# Garden tap with flower handle and hose connector

**Who and why**

Home gardeners buy it for a house wall or a garden fountain. They work it with wet or gloved hands, and they dislike taps that need several turns and then drip.

**Goals**

- Shut to fully open in a quarter turn, anticlockwise, with a firm stop at each end. It stays where it is left.
- At most 1.5 N m to turn.
- No drip when shut.
- A flower-shaped handle in lime green.
- Water leaves downwards and slightly forward.
- The hose connector unscrews by hand and leaves a G 3/4 thread for other fittings.

**Must fit**

- Wall socket: G 1/2 (ISO 228), 13 mm deep. Fitted with thread tape and an open spanner.
- Snap-on hose sockets: plain 16 mm bore, so the seal is on our side. Their catches close to 14 mm behind a 17 mm rib, whose back edge is 10.2 mm from the tip.

**Limits**

- Retail box, inside: 105 x 55 x 90 mm.
- Mass: 250 g at most.
- Finger room between handle and wall: at least 10 mm.
- Waterway: nowhere less than the area of an 8 mm bore (50 mm²).
- Pressure: 16 bar working, 25 bar test.
- Water up to 60 °C from a sunlit hose. Sun and rain; drained before frost.

**Rough use**

- 5 N m of twist against either stop.
- 150 N leant on the handle's edge.
- 200 N sideways tug at the hose coupling.

**Business**

- 100,000 a year.
- Factory cost: 4 euros at most, assembled.
- Maker: a brass fittings works. Its dies have no side cores. Assembly is by hand at a bench, with no matching or shimming of parts.

# The design

## What a hose and a heavy hand do to it

Water at 25 bar is a mild load on a small round chamber. Rough use is harder.

- **Hose tug.** The coupling ends up about 34 mm ahead of the stem and 33 mm below the pipe. 200 N sideways there bends the inlet by 200 x 73 mm = 14.6 N m and twists the tap about its pipe by 6.7 N m.
- **Leaning.** 150 N at the edge of a 49 mm handle tips it with 3.7 N m.
- **Twist.** 5 N m must go into the stops, not through the valve.

## Which valve opens in a quarter turn

| Option | Sized at the brief's limits | Verdict |
|---|---|---|
| Screw-down washer | An 8 mm seat needs 2 mm of lift, so a lead of 8 mm per turn. On a 9 mm stem that is a 16° helix, against a friction angle near 9° | Water pressure would drive it open |
| Ceramic discs | Two quarter-sector ports of 50 mm² in all need an 11.3 mm port circle, so a disc of some 15 mm | Fits, but it is a bought cartridge and needs a cross wall in the body. Left out to save cost, though not priced |
| Tapered plug | Metal on metal, each plug lapped to its own body | Needs matched parts |
| Ball between soft seats | Straight way, turned pieces | Chosen |

The bore is 9 mm, or 63.6 mm². The ball is 16.5 mm, which leaves a sealing band round the port when the tap is open.

## Getting the ball in behind the wall thread

Finger room puts the stem at least 35 mm from the wall. A one-piece body loaded through the inlet would have its far seat pocket more than 45 mm down a bore, where the lengths that set the seal are hard to hold. I split the tap just behind the ball. A separate inlet adapter screws in with M18 x 1 and stops on a shoulder.

The hexagon is on the adapter, so fitting torque never passes the joint. Anaerobic adhesive seals and locks the thread. The hose's 6.7 N m puts 6,680 / (215 mm² x 9 mm) = 3.5 MPa of shear in it.

The adapter's collar is 37.5 mm from the stem, which gives 12.8 mm of finger room. Its bore is 14 mm for most of its length; keeping 9 mm there would add about 25 g.

## Squeezing the seats without shims

Each PTFE ring is drawn to overlap the ball by 0.15 mm. Four lengths set the total: two ring thicknesses and two pocket depths. Each is held to ±0.03 mm, so the 0.30 mm total stays between 0.18 and 0.42 mm before the ball's own tolerance. A cone in each ring's back lets the lip flex over that range.

When the tap is shut, the ball's slot lies along the pipe, so pressure can push the ball into the downstream seat. At 16 bar that is 93 mm² x 1.6 MPa = 149 N. As drawn, the slot's floor clears the sealing band by only 0.11 mm. Some 0.1 mm of float and tolerance uses that up, so the floor must rise towards the tongue, which is 0.25 mm above it.

## A stem that water cannot throw out

A stem fitted from above needs a nut or clip against 159 N at test pressure. I fit it from inside instead, and an 11.8 mm collar bears on a shoulder in the neck. This fixes the stem's length at 16 mm: it must pass upright through the 16.9 mm crest of the joint thread, with 0.13 mm to spare.

Two O-rings of 1.5 mm cord sit in a 1.25 mm gap, squeezed 17%.

## Stops outside, on the handle

A stop at the ball would send 5 N m through a tongue whose ends bite only 0.9 mm deep. Instead, a tab on the handle's skirt swings between two lugs on the neck. The force is 5 N m / 9.25 mm = 541 N: 29 MPa of shear and some 75 MPa of bending at a lug's root, and about 100 MPa of bearing on the tab once the edges have bedded.

The handle sits on 40 mm² of the stem's top, keyed by flats 6.5 mm across. One M3 screw holds it down.

## One spout for a hose and for other fittings

The spout leans 17.5° forward and ends in the G 3/4 thread. Nut and nipple are one piece, since the hose socket can turn on the nipple. A flat washer seals the joint, squeezed from 2 to 1.7 mm. The nut's thread ends in a relief groove, so the spout can go 0.6 mm further if the washer settles.

## Pieces and how they are made

At 100,000 a year forging dies pay. The adapter cut from 26 mm bar would start at 192 g and end near 65 g.

| Piece | Material | Process | What it asks of the shape |
|---|---|---|---|
| Body | Brass CW617N, chromed | Hot forged, machined | Parting through pipe, neck and spout; lugs along the pull; two straight drillings meet in the elbow |
| Inlet adapter | Brass CW617N, chromed | Hot forged, turned | Grooves behind both threads |
| Ball | Brass CW617N, chromed | Turned, drilled, slotted, polished | Port edges rounded 0.5 mm to spare the seats |
| Seat (2) | PTFE | Turned from rod | Dish and back cut from one zero |
| Stem | Brass CW617N | Turned, milled, tapped | Tongue and flats in line |
| Flower handle | Aluminium A380, powder coated | Pressure die cast | Draft along the stem; hub cored from below |
| Hose connector | Brass CW617N, chromed | Hot forged upright, turned | Rounded grip ribs with draft |
| Outlet washer | EPDM | Die-cut from strip | Flat, even thickness |

Bought: two 6.5 x 1.5 NBR rings for the greased stem, one 11.5 x 2.5 EPDM ring for the sunlit nipple, and a stainless M3 x 16 screw.

## Order at the bench

1. Press a seat into the body.
2. Put the O-rings on the stem, grease it, pass it in from the rear and push it up the neck.
3. Slide the ball onto the tongue in its shut position.
4. Press the second seat into the adapter, apply adhesive and screw it home.
5. Fit the handle and its thread-locked screw.
6. Fit ring and washer to the connector and screw it on.

## Check against the brief

| Target | Verdict |
|---|---|
| Quarter turn, two stops | Met: 90°, anticlockwise to open, plus about 0.4° of play at each end |
| 1.5 N m; stays where left | To be tested; estimated at 1 N m |
| No drip; 16 and 25 bar | To be tested: at 25 bar the chamber wall has only 15 MPa, but the connector's thin nut an estimated 180 MPa at its peak. Forged brass yields from about 150 MPa, so the nut must be thickened first |
| Flower handle, lime green | Met |
| Outlet down and forward | Met: 17.5° |
| Connector off by hand, G 3/4 | Thread met, with 2.9 turns engaged; grip with wet hands to be tested |
| Wall socket | Met: 11.5 mm enters |
| Hose socket | Met: 15.8 mm nose, 13.6 mm waist behind the rib, ring squeezed about 16% |
| Box | Met: 92.6 x 49.4 x 78.9 mm |
| 250 g | Estimated at 223 g; to be weighed |
| Finger room | Met: 12.8 mm |
| Waterway | Met: about 60 mm² at the elbow, its tightest place |
| 60 °C, sun | Materials chosen for it; to be tested. Before frost, drain it half open: the shut ball traps water |
| 5 N m on a stop | To be tested: lug and tab bear the stresses above, but the 541 N also pushes the stem sideways, which is still to be worked out |
| 150 N on the handle | To be tested: 117 MPa in the stem's upper groove, 197 MPa in the screw, an estimated 130 MPa at the handle's seat |
| 200 N on the hose | Brass met: about 39 MPa at the inlet groove, against some 150 MPa at yield. The adhesive has yet to prove its 3.5 MPa on chromed threads. Whether the taped wall thread holds against the 6.7 N m of twist is to be tested |
| No matching or shimming | Not shown yet: the ball needs a limit beside the ±0.03 mm ones, then sealing and torque must be tried at both extremes |
| 4 euros | Not costed; due before release. Plain seats without backing rings, a one-piece connector and a die-cut washer serve it |

Weak spots still open:

- A seized ball takes the full 5 N m through the tongue's shallow ends, which may yield. A larger ball would let them bite deeper.
- The nut's wall is only 0.86 mm at its relief. It needs a wider grip and a wider band below it.
- The outlet has under three turns of thread. Other fittings must be tried on it.
- The handle's screw well holds rain. A plug isn't in the model yet.
- The stem's collar runs on the body with no thrust washer. Wear tests must show whether it needs one.

design.py (build123d, millimetres) builds the pieces and their assembly, and ends with product, the parts list, where each made piece names the folder of its shop programs. Its other words: bodies: what moves as one, the first standing still; joins: how the copies of a body hold; joints: a tree, each at 0 in the pose drawn; holds_by: the pair that keeps a setting, or hand, or load; stops: copies that meet at the end of a range; order: each copy with the way it comes from, and how far; show: about six seconds of the product at work; stands: false if it is held, hung or bolted down; mounted: what a wall, door or bench holds; comes_out: pulls right out; yearly: how many are made in a year; spec: the ratings, loads, sizes and flows of such a product.

FILE: design.py
"""Quarter-turn garden ball tap, 1/2 inch, with a flower handle and a snap-on hose connector. It is drawn shut."""
from math import cos, radians, sin, tan

from build123d import *


# Body, adapter, stem and handle are measured from the centre of the ball: x along the pipe, z up the stem.
TRAVEL = 90
EDGE, CHAMFER, THREAD_LEAD = 0.4, 0.6, 1.3  # turned corners
BORE = 9
INLET_D, OUTLET_D, G_PITCH = 20.955, 26.441, 1.814  # ISO 228 G1/2 and G3/4
JOINT_D, JOINT_PITCH, JOINT_END = 18, 1, -5.2  # M18x1 between body and adapter

# Ball and seats
BALL_D, BALL_LENGTH, PORT_ROUND = 16.5, 13.4, 0.5
SLOT_W, SLOT_FLOOR = 3.1, 5.55  # the slot runs out clear of the seats' dishes
SEAT_D, SEAT_FRONT, SEAT_BACK, SEAT_SQUEEZE = 14.08, 6.2, 8.7, 0.15
SEAT_RELIEF_D, SEAT_RELIEF = 11.6, 1  # a cone in the seat's back lets its lip flex
POCKET_D, SEAT_LEAD = 14, 0.3  # the seats are pressed in over a chamfer
SEAT_LIMIT = 0.03  # plus or minus, on each seat's thickness and each pocket's depth from the joint face

# Body
REAR, BAND_END, CHAMBER_END, SPOUT_START = -12, -3, 8.3, 10.5
BAND_D, CHAMBER_D, SPOUT_D = 21.5, 20, 13.5
TRIM_W, TRIM_H = 0.5, 0.15  # the ridge left where the forging's flash is trimmed
ROOM_D, ROOM_END = 17.1, 6.4  # ball chamber
NECK_D, NECK_TOP, NECK_BLEND = 15, 17.7, 1.5
NECK_BORE, RECESS_D, RECESS_TOP, LEAD_IN = 9, 12.2, 9.6, 0.7
LUG_W, LUG_H, LUG_Z, LUG_ROOT, LUG_REACH, LUG_DRAFT = 4.6, 4.2, 15.5, 6.5, 12.3, 3
ELBOW_X, SPOUT_TILT, ELBOW_BLEND = 23.3, 17.5, 2.5
FLANGE_ROOT, FLANGE_RIM, SPOUT_END = 9, 10.5, 16.7  # down the spout from the elbow
MOUTH_D, MOUTH_DEPTH, OVERRUN, DRILL_POINT = 14, 2, 0.7, 118  # both drillings run past the elbow

# Inlet adapter
INLET_END, COLLAR_BACK, COLLAR_FRONT, HEX_END, HEX_CONE = -49, -37.5, -34.3, -30.3, 1.5
COLLAR_D, HEX_AF, HEX_BLEND, TUBE_D, LIP_D, LIP_W = 25.5, 21, 0.6, 19, 21.3, 0.5
INLET_BORE, INLET_BORE_END = 14, -16
INLET_RELIEF_D, SPIGOT_RELIEF_D, RELIEF_W = 18.4, 16.6, 1.5  # both threads end in a groove
SPIGOT_END = -6.1

# Stem
STEM_D, STEM_FOOT, STEM_TOP, TONGUE_D, TONGUE_W = 8.92, 5.8, 21.8, 9.5, 3  # short enough to go upright through the chamber
STEM_COLLAR_D, STEM_COLLAR_FOOT, STEM_COLLAR_TOP = 11.8, 8.4, 9.55  # the greased collar bears the water's thrust
FLATS_AF, STEM_EDGE = 6.5, 0.2  # the handle sits on the stem's broad top face
STEM_RING_ID, STEM_RING_CORD, STEM_GROOVE_W, STEM_GROOVES = 6.5, 1.5, 2, (12, 15.3)
SCREW_D, SCREW_PITCH, SCREW_LENGTH, TAP_DEPTH, TAP_DRILL_DEPTH = 3, 0.5, 16, 8.8, 10.3

# Flower handle: six petals round a hub, each with an open eye
PETALS, PETAL_CIRCLE, PETAL_R, EYE_R, HUB_R, NOTCH_R = 6, 15, 9.7, 6, 11.3, 2
HANDLE_TOP, RIM_H, RIM_ROUND, HUB_FOOT, TAB_FOOT = 35.5, 9.5, 0.8, 18.7, 13.7
DRAFT_OUT, DRAFT_IN = 1.5, 2
WELL_D, WELL_FLOOR = 11.5, 31
SKIRT_BORE, SKIRT_ROOF, BOSS_D, BOSS_FOOT = 16.6, 25.5, 12, 17.9
SOCKET_PLAY, SOCKET_DRAFT = 0.16, 1  # play at the mouth; the draft closes it up at the stem's top
SCREW_HOLE, SCREW_WAIST, SCREW_WAIST_Z = 3.5, 3.2, 26.5  # cored from both ends

# Hose connector, measured down from its rim; the nipple is for the usual 16 mm snap-on hose socket
NUT_D, NUT_FOOT_D, NUT_H = 28.5, 28, 9.6  # the bright bands above and below the grip
STOP_FROM = 10.8  # the nut's underside is a cone that stiffens its floor
GRIP_D, GRIP_FROM, GRIP_TO, RIBS, RIB_DEPTH = 29.4, 2.6, 7.4, 60, 0.35
STOP_D, STOP_END, WAIST_D, WAIST_FROM, WAIST_TO = 19.5, 13.7, 13.6, 16.2, 22
CATCH_D, CATCH_FROM, CATCH_TO, NOSE_D, TIP = 17, 22.8, 24.8, 15.8, 33
NOSE_RING_ID, NOSE_RING_CORD, NOSE_GROOVE_W, NOSE_GROOVE = 11.5, 2.5, 3, 29.4
NOSE_GROOVE_D = 11.8  # stretches the ring, which a 16 mm socket squeezes 16%
NUT_THREAD, NUT_FLOOR, WASHER_GROOVE_D, FUNNEL_END = 5.9, 8.2, 24.8, 10.5
NUT_RELIEF_D, NUT_RELIEF_W = 26.6, 1  # the thread ends in a groove under the ribs, so that the spout tightens on the washer
WASHER_D, WASHER_ID, WASHER_T, WASHER_SQUEEZE = 24.7, 15, 2, 0.3  # it stays in a shallow groove behind the nut's thread

TAB_SIDE = LUG_W / 2 + 0.05  # the ends of the handle's tab meet the lugs' sides
NUT_RIM = SPOUT_END + WASHER_T - WASHER_SQUEEZE - NUT_FLOOR
PIPE_HEIGHT = (NUT_RIM + TIP) * cos(radians(SPOUT_TILT)) + (NOSE_D / 2 - CHAMFER) * sin(radians(SPOUT_TILT))
PIPE = Rot(0, 90, 0)  # lays a piece's z along the pipe
SPOUT = Pos(ELBOW_X, 0, 0) * Rot(0, -SPOUT_TILT, 0)  # the spout runs down its -z


def point(d):
    """Length of a drill's cone."""
    return d / 2 / tan(radians(DRILL_POINT / 2))


def turned(rows, rounds=()):
    """A solid of revolution about z from rows of (diameter, z); rounds are (row, radius)."""
    with BuildPart() as solid:
        with BuildSketch(Plane.XZ) as section:
            Polygon(*[(d / 2, z) for d, z in rows], align=None)
            for row, radius in rounds:
                fillet(section.vertices().sort_by_distance((rows[row][0] / 2, rows[row][1], 0))[0], radius)
        revolve()
    return solid.part


def body_outside():
    """The forged shape: barrel, neck with its two stop lugs, elbow, spout and outlet flange."""
    with BuildPart() as body:
        add(PIPE * turned([(0, REAR), (BAND_D, REAR), (BAND_D, BAND_END - 0.5), (CHAMBER_D, BAND_END + 0.3), (CHAMBER_D, CHAMBER_END),
                           (SPOUT_D, SPOUT_START), (SPOUT_D, ELBOW_X), (0, ELBOW_X)], [(2, 1), (3, 1), (4, 2.5), (5, 1.5)]))
        with Locations((ELBOW_X, 0, 0)):
            Sphere(SPOUT_D / 2, rotation=(90, 0, 0))
        add(SPOUT * turned([(0, 0), (SPOUT_D, 0), (SPOUT_D, -FLANGE_ROOT), (OUTLET_D - 2 * EDGE, -FLANGE_RIM), (OUTLET_D, -FLANGE_RIM - EDGE),
                            (OUTLET_D, CHAMFER - SPOUT_END), (OUTLET_D - 2 * THREAD_LEAD, -SPOUT_END), (0, -SPOUT_END)], [(2, 1)]))
        parting = Plane.XZ.to_local_coords(section(section_by=Plane.XZ, mode=Mode.PRIVATE))
        fillet(body.edges().filter_by(GeomType.ELLIPSE), ELBOW_BLEND)
        Cylinder(NECK_D / 2, NECK_TOP, align=(Align.CENTER, Align.CENTER, Align.MIN))
        fillet(body.edges(Select.LAST).filter_by(GeomType.BSPLINE), NECK_BLEND)
        # Trim line along the parting, from the rear face to the flange
        with BuildSketch(Plane.XZ.offset(-TRIM_W / 2)) as trim:
            add(parting)
            Rectangle(NECK_D, NECK_TOP, align=(Align.CENTER, Align.MIN))
            fillet(trim.vertices(Select.LAST).sort_by(Axis.Y)[:2], NECK_BLEND)
            fillet(trim.vertices().sort_by_distance((ELBOW_X - SPOUT_D / 2, -SPOUT_D / 2, 0))[0], ELBOW_BLEND)
            offset(amount=TRIM_H)
            with Locations((REAR, NECK_TOP)):
                Rectangle(100, 100, align=(Align.MIN, Align.MAX), mode=Mode.INTERSECT)
            with Locations(Pos(ELBOW_X, 0) * Rot(0, 0, SPOUT_TILT) * Pos(0, EDGE - FLANGE_RIM)):
                Rectangle(100, 100, align=(Align.CENTER, Align.MIN), mode=Mode.INTERSECT)
        extrude(amount=TRIM_W)
        with BuildPart(mode=Mode.PRIVATE) as lug:
            with BuildSketch(Plane.XZ.offset(LUG_ROOT)):
                with Locations((0, LUG_Z)):
                    RectangleRounded(LUG_W, LUG_H, 0.9)
            extrude(amount=LUG_REACH - LUG_ROOT, taper=LUG_DRAFT)
            fillet(lug.faces().sort_by(Axis.Y)[0].edges(), 0.5)
        add([lug.part, lug.part.mirror(Plane.XZ)])
    return body.part


def make_body():
    with BuildPart() as body:
        add(body_outside())
        # Joint thread, ball chamber, seat pocket and the drilling to the elbow
        add(PIPE * turned([(0, REAR), (JOINT_D, REAR), (JOINT_D, JOINT_END), (ROOM_D, JOINT_END), (ROOM_D, ROOM_END),
                           (POCKET_D + 2 * SEAT_LEAD, ROOM_END), (POCKET_D, ROOM_END + SEAT_LEAD), (POCKET_D, SEAT_BACK),
                           (BORE, SEAT_BACK), (BORE, ELBOW_X + OVERRUN), (0, ELBOW_X + OVERRUN + point(BORE))]), mode=Mode.SUBTRACT)
        # Mouth and the drilling up the spout
        mouth = MOUTH_DEPTH - SPOUT_END
        add(SPOUT * turned([(0, -SPOUT_END), (MOUTH_D, -SPOUT_END), (MOUTH_D, mouth), (BORE, mouth + point(MOUTH_D - BORE)),
                            (BORE, OVERRUN), (0, OVERRUN + point(BORE))]), mode=Mode.SUBTRACT)
        # Stem bore, with a shoulder for the stem's collar and a lead-in for its O-rings
        add(turned([(0, 0), (RECESS_D, 0), (RECESS_D, RECESS_TOP), (NECK_BORE + 2 * LEAD_IN * tan(radians(30)), RECESS_TOP),
                    (NECK_BORE, RECESS_TOP + LEAD_IN), (NECK_BORE, NECK_TOP), (0, NECK_TOP)]), mode=Mode.SUBTRACT)
    return body.part


def adapter_outside():
    """Along z: inlet thread, collar, spanner hexagon, tube, lip and the spigot that screws into the body."""
    lip = REAR - LIP_W
    with BuildPart() as adapter:
        with BuildSketch(Plane.XY.offset(COLLAR_BACK)) as hexagon:
            RegularPolygon(HEX_AF / 2, 6, major_radius=False, rotation=30)
            fillet(hexagon.vertices(), 2)
        extrude(amount=HEX_END + HEX_CONE - COLLAR_BACK)
        add(turned([(0, COLLAR_BACK), (COLLAR_D, COLLAR_BACK), (COLLAR_D, HEX_END), (TUBE_D - 2, HEX_END + HEX_CONE), (0, HEX_END + HEX_CONE)]), mode=Mode.INTERSECT)
        fillet(adapter.edges().filter_by_position(Axis.Z, HEX_END, HEX_END + HEX_CONE - 0.1), HEX_BLEND)
        add(turned([(0, INLET_END), (INLET_D - 2 * THREAD_LEAD, INLET_END), (INLET_D, INLET_END + THREAD_LEAD),
                    (INLET_D, COLLAR_BACK - RELIEF_W), (INLET_RELIEF_D, COLLAR_BACK - RELIEF_W), (INLET_RELIEF_D, COLLAR_BACK),
                    (COLLAR_D, COLLAR_BACK), (COLLAR_D, COLLAR_FRONT - 0.3), (TUBE_D, COLLAR_FRONT),
                    (TUBE_D, lip - 0.5), (LIP_D, lip), (LIP_D, REAR), (SPIGOT_RELIEF_D, REAR), (SPIGOT_RELIEF_D, REAR + RELIEF_W),
                    (JOINT_D, REAR + RELIEF_W), (JOINT_D, SPIGOT_END - CHAMFER), (JOINT_D - 2 * CHAMFER, SPIGOT_END), (0, SPIGOT_END)],
                   [(7, 1), (9, 0.8)]))
    return adapter.part


def make_inlet_adapter():
    with BuildPart() as adapter:
        add(adapter_outside())
        # Inlet bore, passage and seat pocket
        add(turned([(0, INLET_END), (INLET_BORE, INLET_END), (INLET_BORE, INLET_BORE_END), (BORE, INLET_BORE_END + point(INLET_BORE - BORE)),
                    (BORE, -SEAT_BACK), (POCKET_D, -SEAT_BACK), (POCKET_D, SPIGOT_END - SEAT_LEAD), (POCKET_D + 2 * SEAT_LEAD, SPIGOT_END),
                    (0, SPIGOT_END)]), mode=Mode.SUBTRACT)
    return adapter.part


def make_ball():
    """Bore along z; the slot is on its +y side and runs along x."""
    with BuildPart() as ball:
        Sphere(BALL_D / 2, rotation=(0, 0, -90))
        Cylinder(BALL_D, BALL_LENGTH, mode=Mode.INTERSECT)
        fillet(ball.faces().filter_by(Plane.XY).edges(), PORT_ROUND)
        Hole(BORE / 2)
        with Locations((0, SLOT_FLOOR, 0)):
            Box(BALL_D, BALL_D, SLOT_W, align=(Align.CENTER, Align.MIN, Align.CENTER), mode=Mode.SUBTRACT)
    return ball.part


def make_seat():
    """Drawn free: screwing the adapter home squeezes the dish against the ball."""
    with BuildPart() as seat:
        add(turned([(BORE, SEAT_FRONT), (SEAT_D, SEAT_FRONT), (SEAT_D, SEAT_BACK - SEAT_LEAD), (SEAT_D - 2 * SEAT_LEAD, SEAT_BACK),
                    (SEAT_RELIEF_D, SEAT_BACK), (BORE, SEAT_BACK - SEAT_RELIEF)]))
        with Locations((0, 0, -SEAT_SQUEEZE)):
            Sphere(BALL_D / 2, mode=Mode.SUBTRACT)
    return seat.part


def make_stem():
    """The tongue and the flats for the handle both run along x."""
    with BuildPart() as stem:
        add(turned([(0, STEM_FOOT), (TONGUE_D, STEM_FOOT), (TONGUE_D, STEM_COLLAR_FOOT), (STEM_COLLAR_D, STEM_COLLAR_FOOT), (STEM_COLLAR_D, STEM_COLLAR_TOP),
                    (STEM_D, STEM_COLLAR_TOP), (STEM_D, STEM_TOP - STEM_EDGE), (STEM_D - 2 * STEM_EDGE, STEM_TOP), (0, STEM_TOP)]))
        with BuildSketch(*[Plane.XY.offset(z) for z in STEM_GROOVES]):
            Circle(STEM_D)
            Circle(STEM_RING_ID / 2, mode=Mode.SUBTRACT)
        extrude(amount=STEM_GROOVE_W / 2, both=True, mode=Mode.SUBTRACT)
        for width, z0, z1 in (TONGUE_W, STEM_FOOT, STEM_COLLAR_FOOT), (FLATS_AF, NECK_TOP, STEM_TOP):
            with BuildSketch(Plane.XY.offset(z0)):
                Circle(STEM_D)
                Rectangle(2 * STEM_D, width, mode=Mode.SUBTRACT)
            extrude(amount=z1 - z0, mode=Mode.SUBTRACT)
        with Locations((0, 0, STEM_TOP)):
            Hole(SCREW_D / 2, TAP_DEPTH)
            Hole((SCREW_D - SCREW_PITCH) / 2, TAP_DRILL_DEPTH)
    return stem.part


def handle_well():
    """The recess for the screw's head, and the upper half of its hole."""
    return turned([(0, SCREW_WAIST_Z), (SCREW_WAIST, SCREW_WAIST_Z), (SCREW_HOLE, WELL_FLOOR), (WELL_D - 2 * (HANDLE_TOP - WELL_FLOOR) * tan(radians(DRAFT_IN)), WELL_FLOOR),
                   (WELL_D, HANDLE_TOP), (WELL_D + 3, HANDLE_TOP), (WELL_D + 3, HANDLE_TOP + 1), (0, HANDLE_TOP + 1)], [(3, 0.8), (4, 0.8)])


def make_flower_handle():
    """Every wall leans in from the parting, which runs under the rounded top edge."""
    rim_foot, spread = HANDLE_TOP - RIM_H, RIM_H * tan(radians(DRAFT_IN))
    skirt_d = 2 * (HUB_R - spread) - 0.2
    with BuildPart() as handle:
        with BuildSketch(Plane.XY.offset(HANDLE_TOP)) as outline:
            Circle(PETAL_CIRCLE)
            with PolarLocations(PETAL_CIRCLE, PETALS, 30):
                Circle(PETAL_R)
            fillet([v for v in outline.vertices() if Vector(v).length < PETAL_CIRCLE + PETAL_R / 2], NOTCH_R)
        extrude(amount=-RIM_H, taper=DRAFT_OUT)
        fillet(handle.faces().sort_by(Axis.Z)[0].edges(), RIM_ROUND)
        with BuildSketch(Plane.XY.offset(rim_foot)) as eyes:
            with PolarLocations(PETAL_CIRCLE, PETALS, 30):
                Circle(EYE_R + spread)
            Circle(HUB_R - spread, mode=Mode.SUBTRACT)
            fillet([v for v in eyes.vertices() if Vector(v).length < HUB_R], 1)
        extrude(amount=RIM_H, taper=DRAFT_IN, mode=Mode.SUBTRACT)
        fillet(handle.faces().sort_by(Axis.Z)[-1].edges(), RIM_ROUND)
        # Skirt round the neck, cut away below but for one tab that swings between the lugs
        add(turned([(0, rim_foot), (skirt_d, rim_foot), (skirt_d - 2 * (rim_foot - TAB_FOOT) * tan(radians(DRAFT_OUT)), TAB_FOOT), (0, TAB_FOOT)]))
        with BuildSketch(Plane.XY.offset(TAB_FOOT)):
            Circle(PETAL_CIRCLE)
            with Locations((TAB_SIDE, -TAB_SIDE)):
                Rectangle(PETAL_CIRCLE, PETAL_CIRCLE, align=(Align.MIN, Align.MAX), mode=Mode.SUBTRACT)
        extrude(amount=HUB_FOOT - TAB_FOOT, taper=DRAFT_OUT, mode=Mode.SUBTRACT)
        # The boss rides just over the neck and lands on it when the handle is leant on; the hub is cored out round it
        add(turned([(0, BOSS_FOOT), (BOSS_D + 1, BOSS_FOOT), (BOSS_D + 1, rim_foot), (0, rim_foot)]))
        add(turned([(0, TAB_FOOT), (SKIRT_BORE + 0.5, TAB_FOOT), (SKIRT_BORE - 0.5, SKIRT_ROOF), (BOSS_D + 0.6, SKIRT_ROOF), (BOSS_D, BOSS_FOOT), (0, BOSS_FOOT)],
                   [(2, 0.7), (3, 0.7)]), mode=Mode.SUBTRACT)
        # Flatted socket for the stem, screw hole and well
        with BuildSketch(Plane.XY.offset(BOSS_FOOT)):
            Circle((STEM_D + SOCKET_PLAY) / 2)
            Rectangle(BOSS_D, FLATS_AF + SOCKET_PLAY, mode=Mode.INTERSECT)
        extrude(amount=STEM_TOP - BOSS_FOOT, taper=SOCKET_DRAFT, mode=Mode.SUBTRACT)
        add(turned([(0, STEM_TOP), (SCREW_HOLE, STEM_TOP), (SCREW_WAIST, SCREW_WAIST_Z), (0, SCREW_WAIST_Z)]), mode=Mode.SUBTRACT)
        add(handle_well(), mode=Mode.SUBTRACT)
    return handle.part


def nut_ribs(top, foot):
    """The nut's straight grip ribs between two depths; they keep their forged skin, so they have draft and round crests and roots."""
    with BuildPart() as ribs:
        for down in top, foot:
            mean = (GRIP_D - RIB_DEPTH) / 2 - (down - GRIP_FROM) * tan(radians(DRAFT_OUT))
            with BuildSketch(Plane.XY.offset(-down)):
                with BuildLine():
                    for half in range(2 * RIBS):
                        ThreePointArc(*[Vector(mean + (-1) ** half * rise, 0).rotate(Axis.Z, 180 * (half + part) / RIBS)
                                        for part, rise in ((0, 0), (0.5, RIB_DEPTH / 2), (1, 0))])
                make_face()
        loft(ruled=True)
    return ribs.part


def make_hose_connector():
    """Nut and snap-on nipple in one piece."""
    groove_from, groove_to = NOSE_GROOVE - NOSE_GROOVE_W / 2, NOSE_GROOVE + NOSE_GROOVE_W / 2
    relief_to = NUT_THREAD + NUT_RELIEF_W
    outside = [(0, 0), (NUT_D - 2 * EDGE, 0), (NUT_D, EDGE), (NUT_D, GRIP_FROM), (NUT_FOOT_D, GRIP_FROM),
               (NUT_FOOT_D, NUT_H - CHAMFER), (NUT_FOOT_D - 2 * CHAMFER, NUT_H), (STOP_D, STOP_FROM), (STOP_D, STOP_END),
               (WAIST_D, WAIST_FROM), (WAIST_D, WAIST_TO), (CATCH_D, CATCH_FROM), (CATCH_D, CATCH_TO), (NOSE_D, CATCH_TO + CHAMFER),
               (NOSE_D, groove_from), (NOSE_GROOVE_D, groove_from), (NOSE_GROOVE_D, groove_to), (NOSE_D, groove_to),
               (NOSE_D, TIP - CHAMFER), (NOSE_D - 2 * CHAMFER, TIP), (0, TIP)]
    inside = [(0, 0), (OUTLET_D, 0), (OUTLET_D, NUT_THREAD), (NUT_RELIEF_D, NUT_THREAD), (NUT_RELIEF_D, relief_to),
              (WASHER_GROOVE_D, relief_to), (WASHER_GROOVE_D, NUT_FLOOR), (MOUTH_D, NUT_FLOOR),
              (MOUTH_D, FUNNEL_END), (BORE, FUNNEL_END + point(MOUTH_D - BORE)), (BORE, TIP), (0, TIP)]
    with BuildPart() as connector:
        add(turned([(d, -down) for d, down in outside]))
        add(nut_ribs(GRIP_FROM, GRIP_TO))
        add(turned([(d, -down) for d, down in inside]), mode=Mode.SUBTRACT)
    return connector.part


def make_outlet_washer():
    with BuildPart() as washer:
        with BuildSketch():
            Circle(WASHER_D / 2)
            Circle(WASHER_ID / 2, mode=Mode.SUBTRACT)
        extrude(amount=WASHER_T)
    return washer.part


def make_o_ring(bore, cord):
    with BuildPart() as ring:
        Torus((bore + cord) / 2, cord / 2)
    return ring.part


def make_handle_screw():
    """ISO 7045 M3 pan head with a cross recess."""
    with BuildPart() as screw:
        add(turned([(0, -SCREW_LENGTH), (SCREW_D, -SCREW_LENGTH), (SCREW_D, 0), (5.6, 0), (5.6, 2.4), (0, 2.4)], [(4, 1.3)]))
        with BuildSketch(Plane.XY.offset(2.4)):
            Rectangle(3, 0.8)
            Rectangle(0.8, 3)
        extrude(amount=-1.4, mode=Mode.SUBTRACT)
    return screw.part

if __name__ == "__main__":
    centre = Pos(0, 0, PIPE_HEIGHT)
    outlet = centre * SPOUT * Pos(0, 0, -NUT_RIM)
    seat, stem_ring = make_seat(), make_o_ring(STEM_RING_ID, STEM_RING_CORD)
    assembly = Compound(children=[
        centre * make_body(),  # Body-1
        centre * PIPE * make_inlet_adapter(),  # Inlet adapter-1
        *[centre * Rot(0, way, 0) * seat for way in (90, -90)],  # Seat
        centre * Rot(90, 0, 0) * make_ball(),  # Ball-1
        centre * make_stem(),  # Stem-1
        *[centre * Pos(0, 0, z) * stem_ring for z in STEM_GROOVES],  # Stem O-ring
        centre * make_flower_handle(),  # Flower handle-1
        centre * Pos(0, 0, WELL_FLOOR) * make_handle_screw(),  # Handle screw-1
        outlet * make_hose_connector(),  # Hose connector-1
        outlet * Pos(0, 0, -NUT_FLOOR) * make_outlet_washer(),  # Outlet washer-1
        outlet * Pos(0, 0, -NOSE_GROOVE) * make_o_ring(NOSE_RING_ID, NOSE_RING_CORD),  # Nipple O-ring-1
    ])


def on_spout(down):
    """A point on the spout's axis, in the body."""
    return list((SPOUT * Pos(0, 0, -down)).position)


def thread(male, d, pitch, start, end):
    return {"male": male, "d": d, "pitch": pitch, "from": start, "to": end}


BALL_CENTRE = Vector(0, 0, PIPE_HEIGHT)
DOWN_SPOUT = [sin(radians(SPOUT_TILT)), 0, -cos(radians(SPOUT_TILT))]

product = {
    "name": "Garden ball tap with flower handle and hose connector",
    "yearly": 100000,
    "pieces": {
        "Body": {"folder": "body", "material": "brass CW617N", "finish": "chrome", "threads": [
            thread(False, JOINT_D, JOINT_PITCH, [REAR, 0, 0], [JOINT_END, 0, 0]),
            thread(True, OUTLET_D, G_PITCH, on_spout(SPOUT_END), on_spout(FLANGE_RIM))]},
        "Inlet adapter": {"folder": "inlet_adapter", "material": "brass CW617N", "finish": "chrome", "threads": [
            thread(True, JOINT_D, JOINT_PITCH, [0, 0, SPIGOT_END], [0, 0, REAR + RELIEF_W]),
            thread(True, INLET_D, G_PITCH, [0, 0, INLET_END], [0, 0, COLLAR_BACK - RELIEF_W])]},
        "Ball": {"folder": "ball", "material": "brass CW617N", "finish": "chrome"},
        "Seat": {"folder": "seat", "material": "PTFE", "finish": "white plastic"},
        "Stem": {"folder": "stem", "material": "brass CW617N", "finish": "brass"},
        "Flower handle": {"folder": "flower_handle", "material": "aluminium A380", "finish": "#c3dc28 paint"},  # powder coat
        "Hose connector": {"folder": "hose_connector", "material": "brass CW617N", "finish": "chrome", "threads": [
            thread(False, OUTLET_D, G_PITCH, [0, 0, 0], [0, 0, -NUT_THREAD])]},
        "Outlet washer": {"folder": "outlet_washer", "material": "rubber EPDM", "finish": "black rubber"},
        "Stem O-ring": {"bought": "ORING 6.5x1.5", "material": "rubber NBR"},
        "Nipple O-ring": {"bought": "ORING 11.5x2.5", "material": "rubber EPDM"},
        "Handle screw": {"bought": "ISO7045 M3x16", "material": "stainless steel 304"},
    },
    "bodies": {"housing": ["Body-1", "Inlet adapter-1", "Seat-1", "Seat-2"],
               # The ball turns with the stem, but is free to float along its slot
               "spindle": ["Stem-1", "Stem O-ring-1", "Stem O-ring-2", "Ball-1", "Flower handle-1", "Handle screw-1"],
               "connector": ["Hose connector-1", "Outlet washer-1", "Nipple O-ring-1"]},
    "joins": [["Inlet adapter-1", "Body-1", "glue"],  # screwed to the shoulder; anaerobic sealant seals and locks the thread
              ["Seat-1", "Body-1", "press"], ["Seat-2", "Inlet adapter-1", "press"],
              ["Handle screw-1", "Stem-1", "glue"]],  # a removable thread lock
    "joints": [{"name": "valve", "type": "hinge", "on": "housing", "moves": "spindle", "at": BALL_CENTRE, "axis": [0, 0, 1],
                "range": [0, TRAVEL], "holds_by": ["Seat-1", "Ball-1"]},  # both squeezed seats and the stem's O-rings hold it
               {"name": "unscrew", "type": "screw", "on": "housing", "moves": "connector", "at": BALL_CENTRE + Vector(on_spout(NUT_RIM)), "axis": DOWN_SPOUT,
                "pitch": G_PITCH, "range": [0, 4 * 360], "comes_out": True, "holds_by": ["Outlet washer-1", "Body-1"]}],
    "stops": [{"joint": "valve", "at": at, "between": ["Flower handle-1", "Body-1"]} for at in (0, TRAVEL)],
    "order": [
        {"put": ["Body-1"]},
        {"put": ["Seat-1"], "from": [-1, 0, 0], "travel": 25},
        {"group": "stem", "steps": [{"put": ["Stem-1"]}, {"put": ["Stem O-ring-1"], "from": [0, 0, 1], "travel": 15},
                                    {"put": ["Stem O-ring-2"], "from": [0, 0, 1], "travel": 12}]},
        {"put": ["@stem"], "path": [[0, 0, -(STEM_FOOT + STEM_TOP) / 2 - 0.25], [-25, 0, 0]]},
        {"put": ["Ball-1"], "from": [-1, 0, 0], "travel": 25},
        {"group": "inlet", "steps": [{"put": ["Inlet adapter-1"]}, {"put": ["Seat-2"], "from": [1, 0, 0], "travel": 10}]},
        {"put": ["@inlet"], "from": [-1, 0, 0], "travel": 15},  # screwed in, as are the screw and the connector
        {"put": ["Flower handle-1"], "from": [0, 0, 1], "travel": 15},
        {"put": ["Handle screw-1"], "from": [0, 0, 1], "travel": 25},
        {"group": "connector", "steps": [{"put": ["Hose connector-1"]}, {"put": ["Nipple O-ring-1"], "from": DOWN_SPOUT, "travel": 10},
                                         {"put": ["Outlet washer-1"], "from": [-v for v in DOWN_SPOUT], "travel": 12}]},
        {"put": ["@connector"], "from": DOWN_SPOUT, "travel": 15},
    ],
    "show": [{"move": {"valve": TRAVEL}, "seconds": 2}, {"move": {"valve": TRAVEL}, "seconds": 1},
             {"move": {"valve": TRAVEL / 2}, "seconds": 1.5}, {"move": {"valve": 0}, "seconds": 1.5}],
    "stands": False,
    "mounted": ["Inlet adapter-1"],
    "spec": {
        "size": [None, 50, None],
        "mates": [["Inlet adapter-1", "G1/2"], ["Body-1", "G3/4"]],
        "loads": [{"in": "Body-1", "bar": 16}, {"in": "Inlet adapter-1", "bar": 16}, {"in": "Hose connector-1", "bar": 16},
                  {"joint": "valve", "newton_metres": 5},  # a hand's full twist against a stop
                  {"on": "Flower handle-1", "newtons": 150, "way": [0, 0, -1], "at": BALL_CENTRE + (0, -PETAL_CIRCLE - EYE_R - 1, HANDLE_TOP)},  # leaning on a petal
                  {"on": "Hose connector-1", "newtons": 200, "way": [0, 1, 0], "at": BALL_CENTRE + Vector(on_spout(NUT_RIM + CATCH_TO))}],  # a tug on the hose
        "flows": [{"of": "water", "bar": 16, "in": BALL_CENTRE + (INLET_END + 5, 0, 0), "out": BALL_CENTRE + Vector(on_spout(NUT_RIM + TIP - 5)),
                   "open": {"valve": TRAVEL}, "shut": {"valve": 0}, "bore": 8.5}],
    },
}
